**1U server rack rail kit**

**Who needs it and why**
- Technicians in data rooms, who draw a 1U server forward for service and swap it alone.
- The kit has a left and a right slide, plus the hardware to mount them.

**Must fit**
- 19 inch racks to EIA-310 / IEC 60297: 1U is 44.45 mm, with 9.5 mm square holes 15.875 mm apart, hole columns 465.1 mm apart and an opening of 450 mm. Post flanges are 2 to 3 mm thick.
- Four-post racks with 700 to 800 mm between the inner faces of the front and rear flanges.
- Two-post racks with posts 127 mm deep and M5 tapped or plain holes.
- A chassis 435 mm wide and about 700 mm long, with its centre of mass near the middle. Its side walls carry hooks in pairs 14 mm apart (each needs an opening of 11 x 5.5 mm), a stud with a 4 mm neck and a 6 mm head, and M4 threads.

**Targets**
- Carries a 25 kg server, drawn right out.
- Draws out at least 500 mm, then locks against moving either way.
- Locked, it withstands a 150 N sideways push at the server's front.
- Slides with 120 N or less at 25 kg.
- Each lock releases with one finger, at 10 N or less.
- No tools at the rack to draw out or remove the server.
- Survives 2,000 full strokes.
- Kits mount in neighbouring units, with nothing outside 1U.
- Kit mass 2 kg or less.

**Conditions**
- Dry, indoor data room.

**Making it**
- 100,000 kits a year, from a maker of stamped strip parts.
- Pressed forms can be at most 205 mm long.
- Parts longer than 100 mm can't be tumbled to take off burrs.

---

**What 25 kg does at the mouth of the slide**

Each side carries half of the 25 kg, 123 N. Drawn out, the centre of mass hangs about 220 mm in front of the mouth. With about 115 mm between the first and last contact, the tail presses up with 123 x 220 / 115 = 235 N, and the mouth bears about 355 N. These two forces, not the weight itself, set the section.

The other limit is width. Between a 435 mm chassis and a 450 mm opening there are 7.5 mm a side, and everything that travels with the server behind its front tabs must pass there.

**Two members, not three**

A three-member telescopic slide would bring the server fully clear of the rack. The brief asks for 500 mm from a 700 mm chassis, and two members reach 565 mm with about 125 mm still engaged. A third member would only add mass and another sliding joint in the same narrow gap.

The fixed outer rail is a shallow channel, 600 mm long, 7.2 mm thick and about 36 mm wide, with a V trough along each edge. The moving runner is a flat web with edges flared at 60 degrees, which the troughs hold up, down and sideways. It comes in two pieces, an inner rail of 322 mm and an extension of 380 mm, set end to end. The chassis wall joins them, so no die has to make a 702 mm part.

All rails are 1.2 mm S355 strip. At 1.5 mm the rails would gain about 0.33 kg and use up the whole 2 kg.

**Sliding by hand**

At 25 kg the contact forces on both sides add up to 2 x (355 + 235) = 1,180 N, borne on flanks at 60 degrees. At a friction of 0.08 that gives 1,180 x 0.08 / 0.866 = 109 N. Bare zinc at 0.2 would need 273 N, so PTFE glass-cloth tape, 0.2 mm thick, covers each runner's flank and folds over its edge. The rails are too long to tumble, so the die rolls that edge to 0.4 mm radius before the tape goes on. Over the tape there is 0.2 mm of play on the flank. Runners and troughs start with lead-ins 5 mm long.

**Reaching the rear post**

The length must adjust by 100 mm. A rear rail inside the outer rail would block the runner, so it goes round the outside: a C section 42 mm wide whose lips hook under the troughs with 0.1 mm of play. Two M4 screws through a long slot clamp it. Their heads sink into a raised rib, clear of the runner. The rib is 203 mm long at its base, within the 205 mm that a form can have. The range is 651.5 to 839.5 mm.

At the longest setting only 56 mm overlap. The closed server puts 50 N on the rear post, 240 mm behind the joint, so the moment is 12 N m and the lips carry a couple of about 215 N. Their play lets the joint drop about 0.65 mm.

A separate foot, riveted into the rear rail, repeats the trough section, so the runner's tail can pass through it in a short rack.

**Holding on to square holes**

Each ear carries two pegs, 9 mm square, for the 9.5 mm holes. They stand 1.8 mm high, less than the thinnest post, so the M5 rack screws clamp the post and not the peg. A 2 mm nut plate backs each ear. At the front, its middle thread takes a captive thumb screw from the inner rail's front tab, which keeps the closed server home without tools. The ear's neck is 27 mm wide, nearly the flat of the rail's back, and joins the troughs with 2.5 mm radii.

For two-post racks, loose brackets screw to two seats on the outer rail's back. Slotted flanges suit tapped posts, and flanges with M5 nuts suit plain holes.

**Locking both ways, and the sideways push**

A hook behind a single stop would keep the server from falling out but let it run back in. It would also leave the sideways push to the slide: 150 N at the front, about 575 mm out, over 115 mm of engagement is 750 N prising thin troughs apart. If both slides are locked lengthwise, the push becomes a couple between them, 442 mm apart: 150 x 592 / 442 = 200 N along each rail. I design the stops for 250 N.

So a stop plate on each outer rail has two slanted lugs that reach through its web. A steel pawl rides over the first lug it meets and drops between them. It turns on a shoulder rivet in the extension, cradled in a PA6-GF30 lever. The lever's own spring arm bears on one lanced tab and holds the lever against another. The hook is free at 7 degrees and the lever stops at 8.5. Its tip stands about 16 mm in front of the post, where a finger finds it.

**Holding the chassis**

Windows in the runners pass over the chassis hooks, and the rail is pushed along. On the extension, a stud runs into the narrow end of a keyhole and a stainless leaf drops behind it. M4 screws secure both pieces.

**Making 100,000 kits**

Rails, feet and stop plates come from progressive dies, with radii near one thickness, and ribs and bosses sloped at 45 degrees. The pawl is blanked and the leaf formed from hard 301 strip, which needs no plating. Nut plates and brackets are DC01. Pegs and the larger rivets are cold headed from C10C. Lever and pull loop (PA6) are moulded, without undercuts. The carbon steel parts are zinc coated.

Clinch nuts, loose nuts, small rivets, tape, screws and the zip bags are bought. A PVC label carries the warning.

**Order of assembly**

1. Rivet pegs and nut plates to ears and feet.
2. Press the clinch nuts into the outer rails, set the stop plates' lugs through the webs, close their straps round the troughs and rivet them on.
3. Tape the inner rails, heat stake the loops, and slide the inner rails in.
4. Rivet the feet into the rear rails.
5. Tape the extensions, rivet on leaf, lever and pawl, and add the label.
6. Press nuts into two of the six brackets, count the screws and loose nuts into the two bags, add the sheet for two posts, which isn't in the model yet, and pack.

**Check against the brief**

- Four-post depth 700 to 800 mm: met, 651.5 to 839.5 mm.
- Two-post, 127 mm: met for fit. Two slotted brackets take 121.5 to 134.5 mm; a slotted and a tapped one take 124 to 128 mm. Where the holes are plain on both faces, only the rear bracket on each side can have nuts, so a second bag holds four loose M5 nuts for the front ones, with four more rack screws. Flange, post and nut take 1.5 + 3 + 4 = 8.5 mm of a screw's 9 mm. Strength on two posts isn't shown: drawn out, the centre of mass hangs about 355 mm in front of the post, so each front bracket bears 123 x (355 + 127) / 127 = 467 N. The brackets, their M4 screws and the seats have to be worked out for that before release.
- Chassis in the opening: met. The tallest part that passes the posts stands 5.3 mm from the chassis, of 7.5 mm.
- 25 kg drawn out: to be tested. I expect local stress at the mouth above the strip's 355 MPa yield, so small spots should bed in on the first strokes. I estimate that the front sags 9 mm. With plain troughs a server could drop, so a strap on the stop plate, 7.2 mm wide, wraps both troughs there, closed round them once the plate's lugs are through the web. Spots may still bed in, but the slide must hold the trade's proof load and run afterwards.
- Travel 500 mm and two-way lock: met, 565 mm.
- 150 N sideways: to be tested, with 200 N expected on stops designed for 250 N.
- Sliding force: to be tested, estimate 109 N.
- Release force: to be tested, estimate 5 N.
- No tools: met, with two thumb screws and two levers. On two posts this needs rack screws in the front pegs as well, or the thumb screws get less than one turn of thread. The two bags hold twelve: eight for the brackets and four for these pegs.
- 2,000 strokes: to be tested, above all the tape and the mouth.
- Within 1U: met on four posts, and missed by 1.2 mm or more on two unless the fitter centres the rails. The pegs can settle 0.25 mm in their holes, so cup washers of 12.5 mm would stand out by 0.15 mm. These are 12 mm: 31.75 + 12 + 2 x 0.25 = 44.25 mm. Neighbouring kits settle the same way, so they should still clear each other. On two posts the 43.5 mm flanges can slip 1 mm on their screws, and the rails, whose ears are as wide, 0.65 mm more in the brackets, so they have to be centred and set level before tightening. Closer holes wouldn't do it: M5 screws in 5.5 mm holes still have 0.25 mm of play, which the overhang about doubles at the ears, and the 12 mm washers there leave (44.45 - 31.75 - 12) / 2 = 0.35 mm. A sheet in the second bag must tell the fitter to gauge that gap before tightening. It has to be added to the kit, and the buyer hasn't yet said whether centring by the fitter will do.
- Mass: met, about 1.7 kg: rails and feet 1.3, brackets 0.23, the rest small parts.
- Dry room: met by zinc, stainless steel and plastic.

Some weak spots remain, and one of them needs a warning. Unlocked and nearly right out, the slide may bend from a sideways push of about 100 N. The brief asks for 150 N only when locked, and the strap at the mouth doesn't help the troughs at the runner's tail, so the label says to draw the server straight until both sides lock. Behind the posts the rails and their screws stand up to 13 mm from the chassis, so posts with a return flange at the opening won't take it. The two extensions are alike, so one lever is pushed up and the other down. The tape insulates, so the electrical bond relies on the thumb screws and isn't assured while the server is drawn out. Three more questions to the buyer stay open: whether a label is enough against that sideways push, whether any posts have return flanges, and whether the server is earthed through its power cord. If it isn't, it needs an earth lead.

**A server that may fall**

The straps are there to keep the troughs from opening under a drawn-out server, and no sum here proves them. The stress in strap and troughs has to be worked out first, and either made thicker if more than small spots would yield. No kit is released until slides have held that proof load, drawn right out, and run afterwards.

design.py (build123d, millimetres) builds the pieces and their assembly, and ends with product, the parts list, where each made piece names the folder of its shop programs.

FILE: design.py
from math import atan, copysign, cos, degrees, radians, sin, tan

from build123d import *


# A rail's own frame: x = 0 at its end with the ear or tab, z = 0 on the chassis wall. Corners are (x, y, radius).
T, BEND_R = 1.2, 1  # strip and inside radius of all rails
END_R = 1.2  # inside radius at ears and tabs
END = T + END_R
RAIL_STEEL = "structural steel S355"
M4, M5, M5_CLEAR, SMALL_D = 4, 5, 5.5, 3.5

# Rack face to EIA-310: 1U, columns 465.1 apart, square holes of 9.5, for a chassis 435 wide
RACK_PITCH = 15.875
RACK_Z = (465.1 - 435) / 2
RACK_YS = (-RACK_PITCH, 0, RACK_PITCH)

# Sections, as half of the inside face. The inner rail's flared runners, wrapped in PTFE tape, slide on their flanks in the V troughs of the outer rail.
FLARE, RUNNER, WEB = 60, 4.1, 13.2
BACK, LIP, RIB_H = 7.2, 3.7, 1.8  # thickness of the slide; the outer rail's lip and ribs
TAPE_T, TAPE_FLANK, TAPE_FOLD = 0.2, 3.4, 1.6  # the tape covers the runner's flank and folds over its edge
EDGE_R, SIDE_PLAY, TIP_PLAY = 0.4, 0.2, 0.55  # the runner's edge as the die rolls it over, and the plays over the tape
LEAD, RUNNER_LEAD, LIP_LEAD = 5, 3.4, 2.5  # length and depths of the lead-ins on runners and lips
ALONG = Vector(cos(radians(FLARE)), sin(radians(FLARE)))
OUT = Vector(ALONG.Y, -ALONG.X)
TIP = Vector(WEB, T) + ALONG * RUNNER
TROUGH = TIP + OUT * (T + TAPE_T + SIDE_PLAY) + ALONG * (TAPE_T + TIP_PLAY)
SHOULDER = Vector(TROUGH.X - (BACK - T - TROUGH.Y) * tan(radians(FLARE)), BACK - T)
INNER_SECTION = [Vector(WEB, T), TIP]
OUTER_SECTION = [SHOULDER, TROUGH, TROUGH - ALONG * LIP]
REAR_W, REAR_Z = 42, BACK + RIB_H
REAR_PLAY, REAR_LIP_Z, REAR_LIP_R = 0.1, 0.8, 1  # lips that hook closely under the troughs and leave no step for the chassis to meet
REAR_LIP_Y = TROUGH.X + (T + (REAR_LIP_Z + T - TROUGH.Y) * ALONG.X) / ALONG.Y + REAR_PLAY
REAR_SECTION = [Vector(REAR_W / 2 - T, REAR_Z), Vector(REAR_W / 2 - T, REAR_LIP_Z + T), Vector(REAR_LIP_Y, REAR_LIP_Z + T)]

# Outer rail
OUTER_L = 600
EAR_W, EAR_Z, EAR_TOP, EAR_R = 43.5, 9.6, 23, 2
EAR_NECK = 27  # as wide as the flat of the back, so that the ear stiffens the troughs at the mouth
NECK_R, WING_R = 2.5, 1  # inside radii where the neck joins the troughs and the ear's wings
TROUGH_X = -END - NECK_R
SLOT_X, SLOT_L, SLOT_W, LONG_RIB_L = -477, 196, 5, 199
BOSS_XS, BOSS_D, BOSS_H = (-118, -90), 8.5, 3  # the two bosses and the short rib are the seats of the loose brackets
RIBS = [(SLOT_X, LONG_RIB_L, 11, RIB_H), (-302, 38, BOSS_D, BOSS_H)]  # middle, length and width of the flat top, and height
SEAT_XS = (-308, -288, *BOSS_XS)  # two M4 clinch nuts under each seat
PIP_X, PIP_Y, PIP_D, PIP_H = -571, 11.5, 2.5, 0.35  # the rear rail's bridges snap over these as it is slid on, and keep it from sliding off

# Stop plate, in the outer rail's frame
PLATE_X0, PLATE_W, PLATE_R = -66, 20, 1
PLATE_HOLE_XS, PLATE_RIVET_XS = (-72, -59), (-39, -23)
# A strap at the plate's front end is closed round both troughs at the mouth, once the lugs are through the web
STRAP_X0, STRAP_X1, STRAP_LIP = -12.7, -5.5, 4  # clear of the front lug's bend and of the pegs' tails
STRAP_TROUGH = TROUGH + (ALONG + OUT) * T
STRAP_SECTION = [Vector(STRAP_TROUGH.X - (BACK - STRAP_TROUGH.Y) * tan(radians(FLARE)), BACK), STRAP_TROUGH, STRAP_TROUGH - ALONG * STRAP_LIP]
# Two slanted lugs reach through the web. The pawl's hook rides over the first that it meets and drops between them, which locks the drawn-out
# server both ways. A push from the side then turns it against the lugs of both rails, and doesn't bend the thin troughs.
LUGS, LUG_Z = [(-34.5, -10.2, 20, 9.5), (-19, -9.9, -20, 9.5)], 3.1  # middle of the inner face, slant and length of each
LUG_PLAY, LUG_SLOT_R = 0.2, 0.6
LUG_SLOTS = [(lug, 1) for lug in LUGS] + [(LUGS[1], -1)]  # the front slot is pierced on both sides

# Rivets and pegs
RIVET_D, RIVET_PLAY = 4, 0.1
RIVET_HOLE = RIVET_D + RIVET_PLAY
RIVET_SINK = 5.7  # keeps the set end out of the sliding path
SINK_H = (RIVET_SINK - RIVET_D) / 2
FLUSH_TAIL = [(RIVET_D / 2, SINK_H, 0), (RIVET_SINK / 2, 0, 0), (0, 0, 0)]
HEAD_D, PLATE_HEAD_TOP, DIMPLE_D, DIMPLE_H = 10, 2 * T + 1.4, 3, 0.7
PLATE_HEAD = [(0, PLATE_HEAD_TOP - DIMPLE_H, 0), (DIMPLE_D / 2, PLATE_HEAD_TOP, 0), (HEAD_D / 2, PLATE_HEAD_TOP, 1), (HEAD_D / 2, 2 * T, 0), (RIVET_D / 2, 2 * T, 0)]
# Each peg is a square nut for a 9.5 rack hole, lower than a post is thick. Two rack screws in the pegs fix an ear to its post for good.
PEG_W, PEG_R, PEG_H, PEG_TAIL_D, PEG_TAIL_H = 9, 1.5, 1.8, 9, 2
PEG_TOP_D, PEG_CHAMFER, PEG_D, PEG_NECK_H, PEG_BORE = 8, 30, 7, 1.1, 5.2  # lead-in; square neck in the ear, shank and hollow tail
PEG_HOLE = PEG_D + RIVET_PLAY
NUT_T, NUT_COLLAR_H, NUT_Z = 2, 1.5, 8.5  # plate behind the ear, whose M5 thread takes the thumb screw

# Rear rail and its foot
REAR_L, FOOT_L, FOOT_OUT = 266, 51.5, 29.5
REAR_TAP_XS, COLLAR_H = (-132.5, -147, -237.5, -252), 1.3  # two M4 screws through the long slot clamp the length
BRIDGE_X, BRIDGE_Y, BRIDGE_L, BRIDGE_W = -257, 13, 10, 6
FOOT_RIVET_X, PIT_X, PIT_W, PIT_R = -14, -8.5, 6.6, 1  # three rivets: one on a boss of the foot, two in pits of the rear rail
PIT_YS = (-10.9, 10.9)
PAD_X, PAD_L, PAD_W, PAD_R = -23.5, 15, 16, 1.5

# Inner rail; its windows and holes take the maker's own chassis hooks and M4 screws
INNER_L = 322
TAB_W, TAB_NECK, TAB_Z, TAB_TOP = 36, 25, 3.6, 20.5
TAB_COLLAR_H = 0.8  # behind the tab, tapped M5
HOOK_Y, WINDOW, WINDOW_R, CHASSIS_HOLE = 7, (11, 5.5), 0.8, 4.5
INNER_WINDOW_XS = (-58, -292)
MOUTH_X, MOUTH = -9.5, (9, 10)
INNER_HOLES = [(-136, -HOOK_Y, SMALL_D), (-136, HOOK_Y, SMALL_D), (-272, 0, 2), (-313, 0, CHASSIS_HOLE)]
RAMP_X, RAMP_L, RAMP_W, RAMP_RISE = -184, 10, 4, 5  # low enough to pass under the lugs
SIDE_SLOT_X, SIDE_SLOT_Y, SIDE_SLOT = -225, 9.5, (12, 2.5)

# Pull loop
LOOP_L, LOOP_W, LOOP_H, LOOP_R, LOOP_EDGE_R, LOOP_Z, DRAFT = 35, 37, 5.5, 16, 1.5, 8, 2
EYE_X, EYE_D, EYE_NECK, EYE_R = 18.5, 24.5, 15, 5
STUD_Y, STUD_D = 13, 5  # studs, heat staked flush in the tab
CORE_X, CORE = 6.5, (9, 3.5)  # the pits in the legs are drawn out to core them

# Extension
EXT_L, EXT_WINDOW_X, EXT_HOLE_D = 380, -46, 3
EXT_HOLES = [(-7, 0, CHASSIS_HOLE), (-144, 0, CHASSIS_HOLE), (-233, 8, EXT_HOLE_D), (-331.5, -HOOK_Y, EXT_HOLE_D), (-331.5, HOOK_Y, EXT_HOLE_D), (-346, 4.5, EXT_HOLE_D)]
KEY_X, KEY_D, KEY_L, KEY_W = -102, 7, 9, 4.2  # keyhole under the leaf, whose notch traps a chassis stud in the narrow end
LABEL_X, LABEL, LABEL_R, LABEL_T = -26, (30, 24), 1, 0.2

# Retaining leaf, from its root: the underside's corners, and half of the outline
LEAF_X, LEAF_L, LEAF_T, LEAF_R, LEAF_ROOT, LEAF_LIFT = -62.5, 52.5, 0.5, 2, -11, 3
LEAF_RIVET_X, LEAF_RIVET_Y, LEAF_RIVET_D, LEAF_SINK, LEAF_CONE = -4.5, 6.5, 3, 6, 120
LEAF_SIDE = [(0, 0), (LEAF_ROOT, 0), (-24, 0.9), (-45.5, 0), (-LEAF_L, 2.4)]
LEAF_FACE_RS = [LEAF_R + LEAF_T, LEAF_R, LEAF_R + LEAF_T]
LEAF_TIP_Y = 7
LEAF_HALF = [(0, 10, 2), (-9, 10, 2), (-9, 5.5, 2), (-24, 5.5, 20), (-39, 10, 12), (-43, 10, 4), (-47, LEAF_TIP_Y, 4), (-LEAF_L, LEAF_TIP_Y, 1.5), (-LEAF_L, 3.2, 1.5), (-44.5, 3.2, 0.5)]

# Latch, about its pivot. The spring arm tapers for an even strain, and is drawn 1.5 into the upright tab that it presses on; the heel at its tip stops the lever.
PIVOT_X, PIVOT_D, PIVOT_PLAY, PIVOT_HEAD_H = -298.5, 6, 0.2, 0.8
LEVER_Z, LEVER_H, PAWL_PLAY = 1.3, 3, 0.2  # heights in the channel
PAWL_Z = LEVER_Z + LEVER_H - T
PIVOT_TOP, PIVOT_R = LEVER_Z + LEVER_H + PIVOT_PLAY, (PIVOT_D - PIVOT_PLAY) / 2
PIVOT_HEAD = [(0, PIVOT_TOP + PIVOT_HEAD_H, 0), (HEAD_D / 2, PIVOT_TOP + PIVOT_HEAD_H, 0.4), (HEAD_D / 2, PIVOT_TOP, 0), (PIVOT_R, PIVOT_TOP, 0), (PIVOT_R, T, 0), (RIVET_D / 2, T, 0)]
HOOK = [(21.7, -7.8, 0.4), (20, -10.8, 0.3), (24.5, -11.3, 0.3), (26.7, -4.8, 0.6)]  # both faces stand square to the pivot, so that it lifts out under load
PAWL = [(-5.5, 5, 5), (-5.5, -4.8, 4.5), *HOOK, (55, -4.8, 1), (55, -1, 1), (8, -1, 2), (3, 5, 4)]
ARM = [(8, 4.9, 2), (15, 6.4, 20), (32, 8.7, 100), (45, 10.5, 0.8), (46.5, 9.5, 0.5), (50, 9.5, 0.5), (50, 12.1, 0.5)]
ARM_RIB_AT = (5.5, 2.5)  # from beside the rivet's head, a rib as high as the ridge runs along the arm
REST_X, REST_Y = 35, -5  # a notch behind the tooth ends here; its floor is the lever's seat on the rest tab
LEVER = [(-7, 6.5, 6), (-7, -5.2, 6), (21, -12.5, 2), (26, -12.5, 0.6), (26, REST_Y, 0.5), (REST_X, REST_Y, 0.5), (REST_X, -6.5, 0.5), (68, -6.5, 0.8), (63, 0.5, 2), (8, 0.5, 2), *ARM]
RIM_RELIEF, TOOTH_Y, TOOTH_H = (-2, REST_X, -3), -6.8, 0.9  # the rim is left off from x to x, below y, and the tooth passes under the lugs, so that they meet only steel
RIDGE_X, RIDGE_Y, RIDGE, RIDGE_H = 57, -5.75, (17, 1.3), 1  # a ridge for the finger stands above the runners
# Two tabs are lanced up from the web, square to the lever's swing: one for the spring arm, and one that the lever rests on
LATCH_TABS, LATCH_TAB_W, LATCH_TAB_L = [(PIVOT_X + 48.5, 11.2), (PIVOT_X + 31, REST_Y - T / 2)], 5, 3.5
LATCH_LANCES = [(x, y - copysign(LATCH_TAB_L / 2, y)) for x, y in LATCH_TABS]
ARM_ROOT, ARM_BOX, ARM_SWING, LATCH_SWING = (8, 6.3), [[11, 2.5, -1], [54, 15, 5]], 12, 8.5

# Loose brackets for two-post racks; their flanges have the rack's pitch. A slotted one goes on the bosses, and a slotted or a tapped one on the
# short rib, each with two M4 screws; flange to flange they take a post 127 deep. The slotted flanges take the rack's own screws.
BRACKET_T, BRACKET_L, BRACKET_W, BRACKET_H, BRACKET_TOP = 1.5, 55, 40, 6, 22
BRACKET_RELIEF = 1.5  # notch between the bends of lip and flange
BRACKET_RIB_W, BRACKET_RIB_H, BRACKET_SLOT_W = 12, 2.8, 5.5
BRACKET_WING_Z, BRACKET_HOLE_Z, BRACKET_HOLE, BRACKET_HOLE_R = 7.5, 13.5, (7, 10), 2.5
BRACKET_LIFT = BACK + BOSS_H - (BRACKET_H - BRACKET_T + BRACKET_RIB_H)  # as it sits on the rail
BRACKET_NUT_Z = RACK_Z - BRACKET_LIFT
SLOTTED, TAPPED = (-12, -33, 36), (-17, -35, 27)  # the rib's nose; middle and length of the slot

BOSS_NUT, BRACKET_NUT, CLINCH_SHANK_H, CLINCH_H = (M4, 5.35, 5.4, 7.9), (M5, 6.35, 6.4, 8.7), 0.9, 2

# Bag of screws: width and height at even steps from the mouth; each screw's x, y and heading in it
BAG_STEP, BAG_WALL, ZIP_X, ZIP_D = 13.5, 0.15, 6, 1.5
BAG = [(58, 1), (58, 1.5), (58, 5), (57, 11), (56, 15), (55, 16), (55, 15), (55, 1.5)]
RACK_SCREW, RAIL_SCREW, THUMB_SCREW = (M5, 9, 12, 3), (M4, 5, 8, 1.3), (M5, 12, 12, 6)  # d, length, head's diameter and height
WAIST_D, WAIST_L = 3.8, 7  # a thumb screw is turned through the tab's thread once, and is then captive on its waist
RACK_SCREWS = [(66, 13, 0), (49, -7, -90), (85, -4, 45), (72, -14, -90), (74, -2, 45), (46, 4, -15), (85, 9, 165), (56, 13, 180)]
RAIL_SCREWS = [(90, 18, 180), (50, 21, 60), (85, -13, -75), (40, -18, 45), (75, 19, -45), (43, 19, -135), (59, 23, -60), (80, -22, 60), (35, 1, -45), (37, 10, -15),
               (51, -20, -90), (39, -9, -135)]  # eight for four brackets, and four for inner rails and extensions
THUMB_SCREWS = [(60, -14, -60), (64, 2, 30)]
# A second bag, for two-post racks: more rack screws, and loose nuts (thread, width, height) for front brackets on plain holes
POST_SCREWS = RACK_SCREWS[:4]
LOOSE_NUT, LOOSE_NUTS = (M5, 8, 4), [(48, 8, 0), (52, 18, 0), (60.5, 0, 0), (60.5, -17, 0)]


def outline(corners):
    """A face from corners with their radii."""
    with BuildSketch() as sketch:
        with BuildLine():
            FilletPolyline([c[:2] for c in corners], radius=[c[2] for c in corners], close=True)
        make_face()
    return sketch.sketch


def both_sides(half):
    """Completes half an outline across y = 0."""
    return half + [(x, -y, r) for x, y, r in reversed(half)]


def turned(profile):
    with BuildPart() as part:
        with BuildSketch(Plane.XZ):
            add(outline(profile))
        revolve(axis=Axis.Z)
    return part.part


def strip(points, radius, t, side=Side.RIGHT):
    """The section of a bent strip, from the corners of one face."""
    with BuildSketch() as sketch:
        with BuildLine():
            FilletPolyline(points, radius=radius)
            offset(amount=t, side=side)
        make_face()
    return sketch.sketch


def channel(half, x0, x1, t=T, r=BEND_R):
    """A length of a symmetric section."""
    points = [(-p.X, p.Y) for p in reversed(half)] + [(p.X, p.Y) for p in half]
    with BuildPart() as part:
        with BuildSketch(Plane.YZ.offset(x0)):
            add(strip(points, r, t, Side.RIGHT if half[-1].Y > half[0].Y else Side.LEFT))
        extrude(amount=x1 - x0)
    return part.part


def flange(web_z, neck, width, wing_z, top, t=T, r=END_R):
    """The end of a web, whose top is at web_z, bent up into a wider flange with its face on x = 0."""
    with BuildPart() as part:
        with BuildSketch(Plane.XZ):
            with Locations((-t - r, web_z + r)):
                Circle(r + t)
                Circle(r, mode=Mode.SUBTRACT)
                Rectangle(r + t, r + t, align=(Align.MIN, Align.MAX), mode=Mode.INTERSECT)
        extrude(amount=neck / 2, both=True)
        with BuildSketch(Plane.YZ):
            with Locations((0, wing_z)):
                RectangleRounded(width, top - wing_z, EAR_R, align=(Align.CENTER, Align.MIN))
            with Locations((0, web_z + r)):
                Rectangle(neck, EAR_R, align=(Align.CENTER, Align.MIN))
        extrude(amount=-t)
    return part.part


def hollow(form, drop):
    """Makes a solid form on the sheet a pressed one: its other face is the same shape, one thickness off."""
    add(form.moved(Pos(0, 0, -drop)), mode=Mode.SUBTRACT)


def pierce(holes):
    for x, y, d in holes:
        with Locations((x, y, 0)):
            Hole(d / 2)


def lead_ins(section, depth, *ends):
    """Wedges that chamfer a section's last legs; each end is its x, and the way along the rail from there."""
    tip, back = section[-1], (section[-2] - section[-1]).normalized()
    with BuildPart() as wedges:
        for x, way in ends:
            with BuildSketch(Plane((x, tip.X, tip.Y), x_dir=(1, 0, 0), z_dir=(0, -back.Y, back.X))):
                add(outline([(0, depth, 0), (0, -depth, 0), (2 * way * LEAD, -depth, 0)]))
            extrude(amount=T + 2 * TAPE_T, both=True)
        mirror(about=Plane.XZ)
    return wedges.part


def runner_channel(x0, x1, *ends):
    """The inner section, with its lead-ins."""
    with BuildPart() as part:
        add(channel(INNER_SECTION, x0, x1))
        fillet(part.edges().filter_by(Axis.X).filter_by_position(Axis.Z, TIP.Y - T, BACK), EDGE_R)
        add(lead_ins(INNER_SECTION, RUNNER_LEAD, *ends), mode=Mode.SUBTRACT)
    return part.part


def eared_channel(length):
    """The outer section, with an ear for a 19 inch rack post."""
    with BuildPart() as part:
        add(channel(OUTER_SECTION[:2], TROUGH_X, -END))
        with BuildSketch():
            add(outline(both_sides([(TROUGH_X - T, TROUGH.X, 0), (TROUGH_X, TROUGH.X, 0), (TROUGH_X, EAR_NECK / 2, NECK_R), (0, EAR_NECK / 2, 0)])))
        extrude(amount=BACK, mode=Mode.INTERSECT)
        add(channel(OUTER_SECTION, -length, TROUGH_X))
        add(lead_ins(OUTER_SECTION, LIP_LEAD, (-length, 1), (TROUGH_X, -1)), mode=Mode.SUBTRACT)
        add(flange(BACK, EAR_NECK, EAR_W, EAR_Z, EAR_TOP))
        fillet(part.edges().filter_by(Axis.X).filter_by(lambda e: abs(e.center().Z - EAR_Z) < 0.1 and abs(e.center().Y) < EAR_NECK / 2 + 0.1), WING_R)
        with BuildSketch(Plane.YZ):
            with Locations((0, RACK_Z)):
                Circle(M5_CLEAR / 2)
            with Locations([(y, RACK_Z) for y in RACK_YS[::2]]):
                RectangleRounded(PEG_HOLE, PEG_HOLE, PEG_R)
        extrude(amount=-T, mode=Mode.SUBTRACT)
    return part.part


def lug_line(lug, inward, longer=0):
    """The ends of a line along a lug, so far inward of its inner face."""
    x, y, slant, length = lug
    return [tuple(Vector(x, y) + Vector(end * (length / 2 + longer), inward).rotate(Axis.Z, slant))[:2] for end in (-1, 1)]


def lug_slot(lug, side):
    corners = lug_line(lug, BEND_R + LUG_PLAY, LUG_PLAY) + lug_line(lug, -T - LUG_PLAY, LUG_PLAY)[::-1]
    return [(x, side * y, LUG_SLOT_R) for x, y in corners]


def make_outer_rail():
    with BuildPart() as rail:
        add(eared_channel(OUTER_L))
        for x, length, width, height in RIBS:
            with BuildSketch(Plane.XY.offset(BACK)):
                with Locations((x, 0)):
                    SlotOverall(length + 2 * height, width + 2 * height)
            hollow(extrude(amount=height, taper=45), T)
        with BuildSketch(Plane.XY.offset(BACK)):
            with Locations([(x, 0) for x in BOSS_XS]):
                Circle(BOSS_D / 2 + BOSS_H)
        hollow(extrude(amount=BOSS_H, taper=45), T)
        with BuildSketch(Plane.XY.offset(BACK)):
            with Locations((PIP_X, -PIP_Y), (PIP_X, PIP_Y)):
                Circle(PIP_D / 2)
        hollow(extrude(amount=PIP_H), T)
        with BuildSketch(Plane.XY.offset(BACK - T)):
            with Locations((SLOT_X, 0)):
                SlotOverall(SLOT_L, SLOT_W)
            add([outline(lug_slot(*slot)) for slot in LUG_SLOTS])
        extrude(amount=T + RIB_H, mode=Mode.SUBTRACT)
        pierce([(x, 0, BOSS_NUT[1]) for x in SEAT_XS] + [(x, 0, SMALL_D) for x in PLATE_HOLE_XS])
        with Locations([Location((x, 0, BACK - T), (180, 0, 0)) for x in PLATE_RIVET_XS]):
            CounterSinkHole(RIVET_HOLE / 2, RIVET_SINK / 2, counter_sink_angle=90)
    return rail.part

def make_stop_plate():
    edge = PLATE_W / 2
    roots = [(*p, 0) for lug in LUGS for p in lug_line(lug, BEND_R)]
    with BuildPart() as plate:
        with BuildSketch(Plane.XY.offset(BACK)):
            add(outline([(PLATE_X0, -edge, PLATE_R), (roots[0][0], -edge, 0), *roots, (STRAP_X0, roots[-1][1], 0), (STRAP_X0, edge, 0), (PLATE_X0, edge, PLATE_R)]))
        extrude(amount=T)
        add(channel(STRAP_SECTION, STRAP_X0, STRAP_X1, r=BEND_R + T))
        for x, y, slant, length in LUGS:
            with BuildSketch(Plane(lay(x, y, slant) * Plane.YZ.location)):
                add(strip([(2 * BEND_R, BACK), (0, BACK), (0, LUG_Z)], BEND_R, T))
                split(bisect_by=Plane.YZ.offset(BEND_R), keep=Keep.BOTTOM)
            extrude(amount=length / 2, both=True)
        pierce([(PLATE_HOLE_XS[1], 0, SMALL_D)] + [(x, 0, RIVET_HOLE) for x in PLATE_RIVET_XS])
    return plate.part


def make_plate_rivet():
    return turned(PLATE_HEAD + FLUSH_TAIL)


def make_nut_plate():
    """Lies behind an ear; its drawn collar is tapped M5."""
    with BuildPart() as plate:
        with BuildSketch():
            with Locations((NUT_Z - RACK_Z, 0)):
                RectangleRounded(EAR_TOP - NUT_Z, EAR_W, EAR_R, align=(Align.MIN, Align.CENTER))
        extrude(amount=NUT_T)
        Cylinder((M5 + NUT_T) / 2, NUT_T + NUT_COLLAR_H, align=(Align.CENTER, Align.CENTER, Align.MIN))
        pierce([(0, y, PEG_HOLE if y else M5) for y in RACK_YS])
    return plate.part

def make_peg():
    """Its square neck keys it in the ear, and its hollow tail is set over the nut plate."""
    grip, r, end = -T - NUT_T, PEG_TAIL_D / 2, -T - NUT_T - PEG_TAIL_H
    with BuildPart() as peg:
        with BuildSketch():
            RectangleRounded(PEG_W, PEG_W, PEG_R)
        extrude(amount=PEG_H)
        Cone(PEG_TOP_D / 2 + PEG_H / tan(radians(PEG_CHAMFER)), PEG_TOP_D / 2, PEG_H, align=(Align.CENTER, Align.CENTER, Align.MIN), mode=Mode.INTERSECT)
        with BuildSketch():
            RectangleRounded(PEG_D, PEG_D, PEG_R)
        extrude(amount=-PEG_NECK_H)
        add(turned([(0, -PEG_NECK_H, 0), (PEG_D / 2, -PEG_NECK_H, 0), (PEG_D / 2, grip, 0), (r, grip, 0), (r, end, 0.8), (PEG_BORE / 2, end, 0), (PEG_BORE / 2, grip, 0), (0, grip, 0)]))
        Hole(M5 / 2)
    return peg.part


def make_rear_rail():
    with BuildPart() as rail:
        add(channel(REAR_SECTION, -REAR_L, 0))
        fillet(rail.edges().filter_by(Axis.Z).filter_by_position(Axis.Z, 0, REAR_LIP_Z + T), REAR_LIP_R)
        for y in (-BRIDGE_Y, BRIDGE_Y):
            with BuildSketch(Plane.XZ.offset(y)):
                with Locations((BRIDGE_X, REAR_Z - RIB_H / 2)):
                    Trapezoid(BRIDGE_L, RIB_H, 45, rotation=180)
        hollow(extrude(amount=BRIDGE_W / 2, both=True), -T)
        with BuildSketch(Plane.XY.offset(REAR_Z)):
            with Locations([(PIT_X, y) for y in PIT_YS]):
                RectangleRounded(PIT_W + 2 * RIB_H, PIT_W + 2 * RIB_H, PIT_R + RIB_H)
        hollow(extrude(amount=-RIB_H, taper=45), -T)
        with Locations([(x, 0, REAR_Z + T + COLLAR_H / 2) for x in REAR_TAP_XS]):
            Cylinder((M4 + T) / 2, COLLAR_H)
        pierce([(x, 0, M4) for x in REAR_TAP_XS] + [(FOOT_RIVET_X, 0, RIVET_HOLE)] + [(PIT_X, y, RIVET_HOLE) for y in PIT_YS])
    return rail.part


def make_foot():
    with BuildPart() as foot:
        add(eared_channel(FOOT_L))
        with BuildSketch(Plane.XY.offset(BACK)):
            with Locations((PAD_X, 0)):
                RectangleRounded(PAD_L + 2 * RIB_H, PAD_W + 2 * RIB_H, PAD_R + RIB_H)
            with Locations((FOOT_RIVET_X - FOOT_OUT, 0)):
                Circle(PIT_W / 2 + RIB_H)
        hollow(extrude(amount=RIB_H, taper=45), T)
        pierce([(FOOT_RIVET_X - FOOT_OUT, 0, RIVET_HOLE)] + [(PIT_X - FOOT_OUT, y, RIVET_HOLE) for y in PIT_YS])
    return foot.part


def make_inner_rail():
    with BuildPart() as rail:
        add(runner_channel(-INNER_L, -END, (-INNER_L, 1)))
        add(flange(T, TAB_NECK, TAB_W, TAB_Z, TAB_TOP))
        for y in (-HOOK_Y, HOOK_Y):
            with BuildSketch(Plane.XZ.offset(y)):
                with Locations((RAMP_X - RAMP_L / 2, T)):
                    Polygon((0, 0), (RAMP_L, 0), (0, RAMP_L * tan(radians(RAMP_RISE))), align=None)
        hollow(extrude(amount=RAMP_W / 2, both=True), T)
        with BuildSketch():
            with Locations([(x, y) for x in INNER_WINDOW_XS for y in (-HOOK_Y, HOOK_Y)]):
                RectangleRounded(*WINDOW, WINDOW_R)
            with Locations((MOUTH_X, 0)):
                RectangleRounded(*MOUTH, WINDOW_R)
            with Locations((SIDE_SLOT_X, SIDE_SLOT_Y)):
                RectangleRounded(*SIDE_SLOT, WINDOW_R)
        extrude(amount=T, mode=Mode.SUBTRACT)
        pierce(INNER_HOLES)
        with Locations(Location((0, 0, RACK_Z), (0, 90, 0))):  # for the thumb screw, which holds the tab shut on the flat heads of the rack screws
            Cylinder((M5 + T) / 2, T + TAB_COLLAR_H, align=(Align.CENTER, Align.CENTER, Align.MAX))
            Hole(M5 / 2, T + TAB_COLLAR_H)
        with Locations([Location((-T, y, LOOP_Z), (0, -90, 0)) for y in (-STUD_Y, STUD_Y)]):
            CounterSinkHole((STUD_D + RIVET_PLAY) / 2, STUD_D / 2 + SINK_H, T, 90)
    return rail.part


def make_loop():
    with BuildPart() as loop:
        with BuildSketch() as plan:
            add(outline(both_sides([(-T, LOOP_W / 2, 0), (LOOP_L, LOOP_W / 2, LOOP_R)])))
            with Locations((EYE_X, 0)):
                Circle(EYE_D / 2, mode=Mode.SUBTRACT)
            Rectangle(2 * EYE_X, EYE_NECK, mode=Mode.SUBTRACT)
            fillet(plan.vertices().filter_by(lambda v: 0 < v.X < EYE_X), EYE_R)
        extrude(amount=LOOP_H / 2)
        draft(loop.faces().sort_by(Axis.Z)[1:-1], Plane.XY, DRAFT)
        mirror(about=Plane.XY)
        split(bisect_by=Plane.YZ)
        fillet(loop.edges().filter_by(lambda e: e.center().X > 0.1 and abs(e.center().Z) > LOOP_H / 2 - 0.1), LOOP_EDGE_R)
        with Locations([Location((-T, y, 0), (0, 90, 0)) for y in (-STUD_Y, STUD_Y)]):
            add(turned([(0, T, 0), (STUD_D / 2, T, 0), (STUD_D / 2, SINK_H, 0), (STUD_D / 2 + SINK_H, 0, 0), (0, 0, 0)]))
        with BuildSketch(Plane.XY.offset(-LOOP_H / 2)):
            with Locations((CORE_X, -STUD_Y), (CORE_X, STUD_Y)):
                SlotOverall(*CORE)
        extrude(amount=LOOP_H / 2, taper=DRAFT, mode=Mode.SUBTRACT)
    return loop.part


def make_extension():
    with BuildPart() as rail:
        add(runner_channel(-EXT_L, 0, (-EXT_L, 1), (0, -1)))
        with BuildSketch():
            with Locations((EXT_WINDOW_X, -HOOK_Y), (EXT_WINDOW_X, HOOK_Y)):
                RectangleRounded(*WINDOW, WINDOW_R)
            with Locations((KEY_X, 0)):
                Circle(KEY_D / 2)
                SlotCenterPoint((-KEY_L / 2, 0), (0, 0), KEY_W)
            with Locations(LATCH_LANCES):
                Rectangle(LATCH_TAB_W, LATCH_TAB_L)
        extrude(amount=T, mode=Mode.SUBTRACT)
        with Locations(LATCH_TABS):
            Box(LATCH_TAB_W, T, T / 2 + LATCH_TAB_L, align=(Align.CENTER, Align.CENTER, Align.MIN))
        pierce(EXT_HOLES)
        with Locations(Location((PIVOT_X, 0, 0), (180, 0, 0))):
            CounterSinkHole(RIVET_HOLE / 2, RIVET_SINK / 2, counter_sink_angle=90)
        with Locations([Location((LEAF_X + LEAF_RIVET_X, y, 0), (180, 0, 0)) for y in (-LEAF_RIVET_Y, LEAF_RIVET_Y)]):
            CounterSinkHole((LEAF_RIVET_D + RIVET_PLAY) / 2, LEAF_SINK / 2, counter_sink_angle=LEAF_CONE)
    return rail.part


def make_leaf():
    with BuildPart() as leaf:
        with BuildSketch(Plane.XZ):
            add(strip(LEAF_SIDE, LEAF_FACE_RS, LEAF_T))
        extrude(amount=WEB, both=True)
        with BuildSketch():
            add(outline(both_sides(LEAF_HALF)))
        extrude(amount=BACK, both=True, mode=Mode.INTERSECT)
        pierce([(LEAF_RIVET_X, y, LEAF_RIVET_D + RIVET_PLAY) for y in (-LEAF_RIVET_Y, LEAF_RIVET_Y)])
    return leaf.part


def make_pawl():
    """Its hook lies between the stop plate's lugs when the server is drawn out."""
    with BuildPart() as pawl:
        with BuildSketch():
            add(outline(PAWL))
            Circle(PIVOT_D / 2, mode=Mode.SUBTRACT)
        extrude(amount=T)
    return pawl.part


def arm_rib():
    """Deepens the spring arm, which can then be thin and still press hard."""
    with BuildPart() as rib:
        with BuildSketch(Plane.XY.offset(LEVER_H)):
            add(outline(LEVER))
            with Locations(ARM_RIB_AT):
                Rectangle(EXT_L, WEB, align=(Align.MIN, Align.MIN), mode=Mode.INTERSECT)
        extrude(amount=RIDGE_H)
        draft(rib.faces().sort_by(Axis.Z)[1:-1], Plane.XY.offset(LEVER_H), DRAFT)
    return rib.part


def make_lever():
    """Cradles the pawl; its spring arm bears on one tab of the extension and holds it against the other."""
    x0, x1, y = RIM_RELIEF
    with BuildPart() as lever:
        with BuildSketch():
            add(outline(LEVER))
            Circle(PIVOT_D / 2, mode=Mode.SUBTRACT)
        extrude(amount=LEVER_H)
        add(arm_rib())
        with BuildSketch(Plane.XY.offset(LEVER_H)):
            add(outline(PAWL))
            offset(amount=PAWL_PLAY)
            with Locations((x0, y)):
                Rectangle(x1 - x0, WEB, align=(Align.MIN, Align.MAX))
        extrude(amount=-T, mode=Mode.SUBTRACT)
        with Locations((x0, TOOTH_Y, TOOTH_H)):
            Box(x1 - x0, WEB, LEVER_H, align=(Align.MIN, Align.MAX, Align.MIN), mode=Mode.SUBTRACT)
        with Locations((RIDGE_X, RIDGE_Y, LEVER_H)):
            Box(*RIDGE, RIDGE_H, align=(Align.CENTER, Align.CENTER, Align.MIN))
    return lever.part


def make_pivot_rivet():
    return turned(PIVOT_HEAD + FLUSH_TAIL)


def make_label():
    with BuildPart() as label:
        with BuildSketch():
            RectangleRounded(*LABEL, LABEL_R)
        extrude(amount=LABEL_T)
    return label.part


def bracket_rib(nose, lift, tail=-BRACKET_L):
    """What lies under the rib's lower face (lift 0) or its upper face (lift one thickness)."""
    x, z, h = nose - BRACKET_RIB_W / 2, BRACKET_H - BRACKET_T + lift, BRACKET_RIB_H
    top = BRACKET_RIB_W / 2 - (BRACKET_T - lift) * tan(radians(45 / 2))
    rim = top + h + BRACKET_T
    half = [(0, z - 1, 0), (rim, z - 1, 0), (rim, z, 0), (top + h, z, 2 * BRACKET_T - lift), (top, z + h, BRACKET_T + lift), (0, z + h, 0)]
    with BuildPart() as rib:
        with BuildSketch(Plane.YZ.offset(x)) as section:
            add(outline(half))
        extrude(amount=tail - x)
        revolve(section.sketch, Axis((x, 0, 0), (0, 0, -1)), 90)
        mirror(about=Plane.XZ)
    return rib.part


def bracket(nose, slot_x, slot_l):
    """Its lips straddle the outer rail, and its rib sits on the seat that it is screwed to."""
    t, side = BRACKET_T, BRACKET_W / 2 - BRACKET_T
    with BuildPart() as part:
        add(channel([Vector(side, BRACKET_H - t), Vector(side, 0)], -BRACKET_L, -t - BEND_R - BRACKET_RELIEF, t))
        with Locations((-t - BEND_R, 0, BRACKET_H)):
            Box(BRACKET_RELIEF, 2 * (side - BEND_R), t, align=(Align.MAX, Align.CENTER, Align.MAX))
        add(flange(BRACKET_H, BRACKET_W, EAR_W, BRACKET_WING_Z, BRACKET_TOP, t, BEND_R))
        add(bracket_rib(nose, t))
        add(bracket_rib(nose, 0), mode=Mode.SUBTRACT)
        with BuildSketch():
            with Locations((slot_x, 0)):
                SlotOverall(slot_l, BRACKET_SLOT_W)
        extrude(amount=BRACKET_TOP, mode=Mode.SUBTRACT)
    return part.part


def make_slotted_bracket():
    with BuildPart() as part:
        add(bracket(*SLOTTED))
        with BuildSketch(Plane.YZ):
            with Locations([(y, BRACKET_HOLE_Z) for y in RACK_YS]):
                RectangleRounded(*BRACKET_HOLE, BRACKET_HOLE_R)
        extrude(amount=-BRACKET_T, mode=Mode.SUBTRACT)
    return part.part


def make_tapped_bracket():
    with BuildPart() as part:
        add(bracket(*TAPPED))
        with Locations([Location((0, y, BRACKET_NUT_Z), (0, 90, 0)) for y in RACK_YS]):
            Hole(BRACKET_NUT[1] / 2, BRACKET_T)
    return part.part


# Bought parts


def make_tape(length):
    """As it lies on the runner at +y, about its middle, and trimmed to the lead-ins."""
    corner = TIP + OUT * T
    with BuildPart() as tape:
        with BuildSketch(Plane.YZ):
            add(strip([corner - ALONG * TAPE_FLANK, corner, TIP, TIP - ALONG * TAPE_FOLD], EDGE_R, TAPE_T))
        extrude(amount=length / 2, both=True)
        add(lead_ins(INNER_SECTION, RUNNER_LEAD, (-length / 2, 1), (length / 2, -1)), mode=Mode.SUBTRACT)
    return tape.part


def make_clinch_nut(thread, _, shank, body):
    with BuildPart() as nut:
        Cylinder(body / 2, CLINCH_H, align=(Align.CENTER, Align.CENTER, Align.MIN))
        Cylinder(shank / 2, CLINCH_SHANK_H, align=(Align.CENTER, Align.CENTER, Align.MAX))
        Hole(thread / 2)
    return nut.part


def make_loose_nut(thread, width, height):
    with BuildPart() as nut:
        with BuildSketch():
            RegularPolygon(width / 2 / cos(radians(30)), 6)
        extrude(amount=height)
        Hole(thread / 2)
    return nut.part


def make_leaf_rivet():
    """Countersunk and semi-tubular, as rolled over."""
    r, sink, top = LEAF_RIVET_D / 2, LEAF_SINK / 2, T + LEAF_T
    return turned([(0, 0, 0), (sink, 0, 0), (r, (sink - r) / tan(radians(LEAF_CONE / 2)), 0), (r, top, 0), (sink, top, 0), (sink, top + 0.5, 0.4), (1, top + 0.5, 0.4), (1, T, 0), (0, T, 0)])


def make_foot_rivet():
    """Hollow, as rolled over."""
    r, rim, wall, grip = RIVET_D / 2, 3, 0.5, -2 * T
    return turned([(r - wall, wall, 0.4), (rim, wall, 0.2), (rim, 0, 0), (r, 0, 0), (r, grip, 0), (rim, grip, 0), (rim, grip - wall, 0.2), (r - wall, grip - wall, 0.4)])


def make_screw(d, length, head_d, head_h):
    """With a cross recess."""
    with BuildPart() as part:
        add(turned([(0, head_h, 0), (head_d / 2, head_h, 0.8 * head_h), (head_d / 2, 0, 0), (d / 2, 0, 0), (d / 2, -length, 0), (0, -length, 0)]))
        with Locations((0, 0, head_h)):
            for turn in (0, 90):
                Box(0.9 * d, 1, 1.2 * head_h, rotation=(0, 0, turn), mode=Mode.SUBTRACT)
    return part.part


def make_thumb_screw():
    d, length, head_d, head_h = THUMB_SCREW
    waist = [(WAIST_D / 2, 0, 0), (WAIST_D / 2, -WAIST_L, 0), (d / 2, -WAIST_L, 0)]
    return turned([(0, head_h, 0), (head_d / 2, head_h, 1), (head_d / 2, 0, 0), *waist, (d / 2, -length, 0), (0, -length, 0)])


def pillow(wall):
    with BuildPart() as part:
        for i, (width, height) in enumerate(BAG):
            w, crown = width / 2 - wall, wall + (height - 2 * wall) * 4 / 3
            with BuildSketch(Plane.YZ.offset(i * BAG_STEP)):
                with BuildLine():
                    Line((-w, wall), (w, wall))
                    Bezier((w, wall), (0.9 * w, crown), (-0.9 * w, crown), (-w, wall))
                make_face()
        loft()
    return part.part


def make_bag():
    with BuildPart() as bag:
        add(pillow(0))
        extrude(bag.faces().sort_by(Axis.X)[-1], 1)  # welded foot
        add(pillow(BAG_WALL), mode=Mode.SUBTRACT)
        with Locations((ZIP_X, 0, ZIP_D / 2 + BAG_WALL / 2)):
            Cylinder(ZIP_D / 2, BAG[0][0], rotation=(90, 0, 0))
    return bag.part


def lay(x, y, heading, z=0):
    return Pos(x, y, z) * Rot(0, 0, heading)


def lying(d, length, rim_d, _):
    """A screw that lies on its rim and its tip."""
    dip = atan((rim_d - d) / 2 / length)
    return Pos(0, 0, rim_d / 2 * cos(dip)) * Rot(0, degrees(dip) - 90, 0)


if __name__ == "__main__":
    outer_rail, stop_plate, plate_rivet, nut_plate, peg = make_outer_rail(), make_stop_plate(), make_plate_rivet(), make_nut_plate(), make_peg()
    inner_rail, loop, rear_rail, foot, foot_rivet = make_inner_rail(), make_loop(), make_rear_rail(), make_foot(), make_foot_rivet()
    extension, label, leaf, leaf_rivet = make_extension(), make_label(), make_leaf(), make_leaf_rivet()
    lever, pawl, pivot_rivet = make_lever(), make_pawl(), make_pivot_rivet()
    slotted_bracket, tapped_bracket = make_slotted_bracket(), make_tapped_bracket()

    boss_nut, bracket_nut, loose_nut = make_clinch_nut(*BOSS_NUT), make_clinch_nut(*BRACKET_NUT), make_loose_nut(*LOOSE_NUT)
    inner_tape, extension_tape = make_tape(INNER_L - END), make_tape(EXT_L)
    bag, rack_screw, rail_screw, thumb_screw = make_bag(), make_screw(*RACK_SCREW), make_screw(*RAIL_SCREW), make_thumb_screw()

    DRAWN, sunk, heel = (78, 0), TIP_PLAY / ALONG.Y, T + NUT_T
    lean = degrees(atan((EAR_TOP - REAR_Z) / (LONG_RIB_L / 2 - SLOT_X - heel)))
    outers = [lay(613.5, 176.5, -0.3, -sunk), lay(619, 241.5, -1.4) * Rot(180, lean, 0) * Pos(heel, 0, -EAR_TOP)]
    inners = [p * Pos(PEG_H + T + drawn, 0, z) for p, drawn, z in zip(outers, DRAWN, (sunk, 0))]
    feet = [lay(35.5, 94.5, 179.1, -REAR_LIP_Z), lay(651, 90, 0.4, -REAR_LIP_Z)]
    rears = [p * Pos(-FOOT_OUT, 0, 0) for p in feet]
    extensions = [lay(-44.5, 15.5, 179.3), lay(735, 12.5, 0)]
    pivots = [p * Pos(PIVOT_X, 0, 0) for p in extensions]
    leaves = [p * Pos(LEAF_X, 0, T) for p in extensions]
    slotted = [lay(94, -52, 180), lay(234.5, -54.5, 0), lay(290, -57.5, 180), lay(432.5, -59.5, 0)]
    tapped = [lay(491, -59, 180), lay(634.5, -55, 2)]
    bag_place, post_bag = lay(317, -123, 0), lay(430, -123, 0)
    rack_places = [bag_place * lay(*p, BAG_WALL) for p in RACK_SCREWS] + [post_bag * lay(*p, BAG_WALL) for p in POST_SCREWS]
    foot_rivets = [Pos(FOOT_RIVET_X, 0, REAR_Z + T), *[Pos(PIT_X, y, BACK + T) for y in PIT_YS]]

    assembly = Compound(children=[
        *[p * outer_rail for p in outers],  # Outer rail
        *[p * Pos(x, 0, BACK + BOSS_H - T) * Rot(180, 0, 0) * boss_nut for p in outers for x in SEAT_XS],  # Boss nut
        *[p * stop_plate for p in outers],  # Stop plate
        *[p * Pos(x, 0, BACK - T) * plate_rivet for p in outers for x in PLATE_RIVET_XS],  # Plate rivet
        *[p * inner_rail for p in inners],  # Inner rail
        *[p * lay(-(INNER_L + END) / 2, 0, turn) * inner_tape for p in inners for turn in (0, 180)],  # Inner tape
        *[p * Pos(0, 0, LOOP_Z) * loop for p in inners],  # Loop
        *[p * rear_rail for p in rears],  # Rear rail
        *[p * foot for p in feet],  # Foot
        *[p * at * foot_rivet for p in rears for at in foot_rivets],  # Foot rivet
        *[p * Pos(-T, 0, RACK_Z) * Rot(0, -90, 0) * nut_plate for p in outers + feet],  # Nut plate
        *[p * Pos(0, y, RACK_Z) * Rot(0, 90, 0) * peg for p in outers + feet for y in RACK_YS[::2]],  # Peg
        *[p * extension for p in extensions],  # Extension
        *[p * lay(-EXT_L / 2, 0, turn) * extension_tape for p in extensions for turn in (0, 180)],  # Extension tape
        *[p * Pos(LABEL_X, 0, T) * label for p in extensions],  # Label
        *[p * leaf for p in leaves],  # Leaf
        *[p * Pos(LEAF_RIVET_X, y, -T) * leaf_rivet for p in leaves for y in (-LEAF_RIVET_Y, LEAF_RIVET_Y)],  # Leaf rivet
        *[p * Pos(0, 0, LEVER_Z) * lever for p in pivots],  # Lever
        *[p * Pos(0, 0, PAWL_Z) * pawl for p in pivots],  # Pawl
        *[p * pivot_rivet for p in pivots],  # Pivot rivet
        *[p * slotted_bracket for p in slotted],  # Slotted bracket
        *[p * tapped_bracket for p in tapped],  # Tapped bracket
        *[p * Pos(-BRACKET_T, y, BRACKET_NUT_Z) * Rot(0, -90, 0) * bracket_nut for p in tapped for y in RACK_YS],  # Clinch nut
        *[p * bag for p in (bag_place, post_bag)],  # Bag
        *[p * lying(*RACK_SCREW) * rack_screw for p in rack_places],  # Rack screw
        *[bag_place * lay(*p, BAG_WALL) * lying(*RAIL_SCREW) * rail_screw for p in RAIL_SCREWS],  # Rail screw
        *[bag_place * lay(*p, BAG_WALL) * lying(*THUMB_SCREW) * thumb_screw for p in THUMB_SCREWS],  # Thumb screw
        *[post_bag * lay(*p, BAG_WALL) * loose_nut for p in LOOSE_NUTS],  # Loose nut
    ])

    def copies(piece, count, lot=1):
        """The names of the first, second or a later lot of so many copies."""
        return [f"{piece}-{n + 1}" for n in range(count * (lot - 1), count * lot)]

    def point(place, *p):
        return list((place * Pos(*p)).position)

    def way(place, *v):
        return list((place * Pos(*v)).position - place.position)

    def put(names, direction=(0, 0, 1), travel=20):
        return {"put": names, "from": direction, "travel": travel}

    def taped(tapes, place):
        return [put([tape], way(place, 0, side * ALONG.X, ALONG.Y)) for tape, side in zip(tapes, (1, -1))]

    def staked(rivets, *pieces):
        return [[rivet, piece, "stake"] for rivet in rivets for piece in pieces]

    def made(folder, material="steel DC01", finish="zinc steel", **more):
        return {"folder": folder, "material": material, "finish": finish, **more}

    def bought(name, grams, material="zinc steel", finish="zinc steel", **more):
        return {"bought": name, "material": material, "finish": finish, "grams": grams, **more}

    bodies, joins, joints, stops, limbs, followers, order = {"fixed": []}, [], [], [], [], [], []
    for n, (ear, place) in enumerate(zip(copies("Outer rail", 2) + copies("Foot", 2), outers + feet), 1):
        joins += staked(copies("Peg", 2, n), ear, f"Nut plate-{n}")
        order += [put([ear]), put([f"Nut plate-{n}"], way(place, -1, 0, 1)), put(copies("Peg", 2, n), way(place, 1, 0, 0))]
    for n, outer, drawn, rear, root, pivot, angle in zip((1, 2), outers, DRAWN, rears, leaves, pivots, tapped):
        up, front = way(outer, 0, 0, 1), way(outer, 1, 0, 0)
        rail, latch = f"Extension-{n}", f"Lever-{n}"
        inner_tapes, extension_tapes = copies("Inner tape", 2, n), copies("Extension tape", 2, n)
        bodies |= {f"inner {n}": [f"Inner rail-{n}", f"Loop-{n}", *inner_tapes], f"latch {n}": [latch, f"Pawl-{n}"]}
        joins += staked(copies("Plate rivet", 2, n), f"Outer rail-{n}", f"Stop plate-{n}") + staked([f"Loop-{n}"], f"Inner rail-{n}")
        joins += staked([f"Stop plate-{n}"], f"Outer rail-{n}")  # its strap is closed round the troughs
        joins += staked(copies("Foot rivet", 3, n), f"Rear rail-{n}", f"Foot-{n}")
        joins += [[tape, f"Inner rail-{n}", "glue"] for tape in inner_tapes] + [[tape, rail, "glue"] for tape in extension_tapes]
        joins += staked(copies("Leaf rivet", 2, n), rail, f"Leaf-{n}") + staked([f"Pivot rivet-{n}"], rail) + [[f"Label-{n}", rail, "glue"]]
        joins += [[nut, f"Tapped bracket-{n}", "press"] for nut in copies("Clinch nut", 3, n)]
        joins += [[nut, f"Outer rail-{n}", "press"] for nut in copies("Boss nut", 4, n)]
        joints += [
            {"name": f"slide {n}", "type": "slide", "on": "fixed", "moves": f"inner {n}", "at": point(outer, 0, 0, T), "axis": front,
             "range": [-drawn, INNER_L - drawn], "comes_out": True},
            {"name": f"release {n}", "type": "hinge", "on": "fixed", "moves": f"latch {n}", "at": point(pivot, 0, 0, PAWL_Z), "axis": [0, 0, 1],
             "range": [0, LATCH_SWING]}]
        stops += [{"joint": f"slide {n}", "at": -drawn, "between": [f"Inner rail-{n}", f"Peg-{2 * n}"]}]
        # At rest the lever lies on its rest tab; pressed, it bears on the other tab through the arm's heel
        stops += [{"joint": f"release {n}", "at": end, "between": [latch, rail]} for end in (0, LATCH_SWING)]
        limbs += [
            {"name": f"spring arm {n}", "of": latch, "box": ARM_BOX, "at": point(pivot, *ARM_ROOT, PAWL_Z), "axis": [0, 0, 1], "range": [-ARM_SWING, 0]},
            {"name": f"leaf {n}", "of": f"Leaf-{n}", "box": [[-LEAF_L - 1, -WEB, -1], [LEAF_ROOT, WEB, BACK]],
             "at": point(root, LEAF_ROOT, 0, LEAF_T / 2), "axis": way(root, 0, 1, 0), "range": [0, LEAF_LIFT]}]
        followers += [{"joint": f"spring arm {n}", "between": [f"spring arm {n}", rail], "toward": 1}]
        order += [
            put(copies("Boss nut", 4, n), way(outer, 0, 0, -1)), put([f"Stop plate-{n}"], up), put(copies("Plate rivet", 2, n), up),
            {"group": f"inner {n}", "steps": [{"put": [f"Inner rail-{n}"]}, *taped(inner_tapes, outer), put([f"Loop-{n}"], front)]}, put([f"@inner {n}"], front, INNER_L),
            put([f"Rear rail-{n}"], way(rear, -1, 0, 0), FOOT_L - FOOT_OUT + 1), put(copies("Foot rivet", 3, n)),
            put([rail]), *taped(extension_tapes, pivot), put([f"Leaf-{n}"]), put(copies("Leaf rivet", 2, n), (0, 0, -1)),
            *[put([f"{piece}-{n}"]) for piece in ("Lever", "Pawl", "Pivot rivet", "Label", "Tapped bracket")],
            put(copies("Clinch nut", 3, n), way(angle, -1, 0, 0), 4)]
    fixings = copies("Rack screw", len(rack_places)) + copies("Rail screw", len(RAIL_SCREWS)) + copies("Thumb screw", 2) + copies("Loose nut", len(LOOSE_NUTS))
    order += [put(copies("Slotted bracket", 4)), put(fixings), *[{"put": [name], "in_place": "opened"} for name in copies("Bag", 2)]]

    product = {
        "name": "1U sliding rail kit",
        "yearly": 100000,
        "pieces": {
            "Outer rail": made("outer_rail", RAIL_STEEL),
            "Stop plate": made("stop_plate", RAIL_STEEL, set=True),
            "Plate rivet": made("plate_rivet", "cold-heading steel C10C", set=True),
            "Inner rail": made("inner_rail", RAIL_STEEL),
            "Loop": made("loop", "PA6", "#dadad8 plastic", set=True),
            "Rear rail": made("rear_rail", RAIL_STEEL, "galvanised steel"),
            "Foot": made("foot", RAIL_STEEL),
            "Nut plate": made("nut_plate"),
            "Peg": made("peg", "cold-heading steel C10C", set=True),
            "Extension": made("extension", RAIL_STEEL),
            "Label": made("label", "PVC", "#f0e010 plastic"),
            "Leaf": made("leaf", "stainless spring steel 301", "stainless steel", flexible=True),
            "Lever": made("lever", "PA6-GF30", "black plastic"),
            "Pawl": made("pawl", "stainless spring steel 301", "stainless steel"),
            "Pivot rivet": made("pivot_rivet", "cold-heading steel C10C", set=True),
            "Slotted bracket": made("slotted_bracket"),
            "Tapped bracket": made("tapped_bracket"),
            "Clinch nut": {"bought": "CLINCH M5"},
            "Boss nut": {"bought": "CLINCH M4"},
            "Leaf rivet": bought("countersunk semi-tubular rivet 3 x 4, DIN 6792", 0.3, set=True),
            "Foot rivet": bought("tubular rivet 4 x 0.5 x 5, DIN 7340 A", 0.3, set=True),
            "Inner tape": bought("self-adhesive glide tape, PTFE on glass cloth, 6 x 0.2, cut to 320", 0.8, "glass cloth", "#a8844f plastic", flexible=True),
            "Extension tape": bought("self-adhesive glide tape, PTFE on glass cloth, 6 x 0.2, cut to 380", 0.9, "glass cloth", "#a8844f plastic", flexible=True),
            "Bag": bought("zip bag 60 x 100", 1, "LDPE", "clear", flexible=True),
            # The washers of neighbouring units lie 12.7 apart and can settle 0.25 with the pegs, so none can be wider than 12.2
            "Rack screw": bought("countersunk screw M5 x 12, flush in a captive cup washer 12 x 3", 4),
            "Loose nut": bought("hexagon nut M5, DIN 934", 1.2),
            "Thumb screw": bought("captive knurled thumb screw M5 x 12, with waisted shank", 6.5),
            "Rail screw": bought("wafer head screw M4 x 5 with locking patch", 0.9, finish="#86a9c6 steel"),
        },
        "bodies": bodies, "joins": joins, "joints": joints, "stops": stops, "limbs": limbs, "followers": followers, "order": order,
        "stands": False,
        "mounted": copies("Outer rail", 2) + copies("Foot", 2) + copies("Slotted bracket", 4) + copies("Tapped bracket", 2) + copies("Extension", 2),
        "beside": copies("Bag", 2) + fixings,
        "carries": [{"on": copies("Inner rail", 2), "newtons": 250, "way": [0, -1, 0]}],
        "show": [
            {"move": {"slide 1": 140, "slide 2": 220}, "seconds": 1.6},
            {"move": {"release 1": LATCH_SWING, "release 2": LATCH_SWING, "leaf 1": LEAF_LIFT, "leaf 2": LEAF_LIFT}, "seconds": 0.8},
            {"move": {"release 1": 0, "release 2": 0, "leaf 1": 0, "leaf 2": 0}, "seconds": 0.6},
            {"move": {"slide 1": -DRAWN[0], "slide 2": 0}, "seconds": 2},
            {"move": {"slide 1": 0}, "seconds": 1}],
        "spec": {
            "rated_kg": 25,
            "loads": [{"on": "Loop-1", "newtons": 125, "way": way(inners[0], 1, 0, 0), "at": point(inners[0], EYE_X + EYE_D / 2, 0, LOOP_Z)},
                      *[{"on": "Stop plate-1", "newtons": 250, "way": way(outers[0], push, 0, 0), "at": point(outers[0], *lug_line(lug, -T / 2)[end], PAWL_Z + T / 2)}
                        for lug, end, push in zip(LUGS, (1, 0), (-1, 1))],
                      # Half of 25 kg, drawn right out, bears so on the lower trough at the mouth
                      {"on": "Outer rail-2", "newtons": 355, "way": way(outers[1], 0, -1, 0), "at": point(outers[1], -END - LEAD, -TROUGH.X, TROUGH.Y)}],
            "mates": [[f"{piece}-1", "rack 19 rail"] for piece in ("Outer rail", "Foot", "Slotted bracket", "Tapped bracket")] + [["Nut plate-1", "M5"], ["Peg-1", "M5"]],
            # For a swap the thumb screws are undone by hand and both levers are pressed; the rack screws stay in
            "swap": {"pull": [1, 0, 0], "grip": "Loop-1", "release": "release 1", "tools": False, "undo": copies("Thumb screw", 2)}},
    }
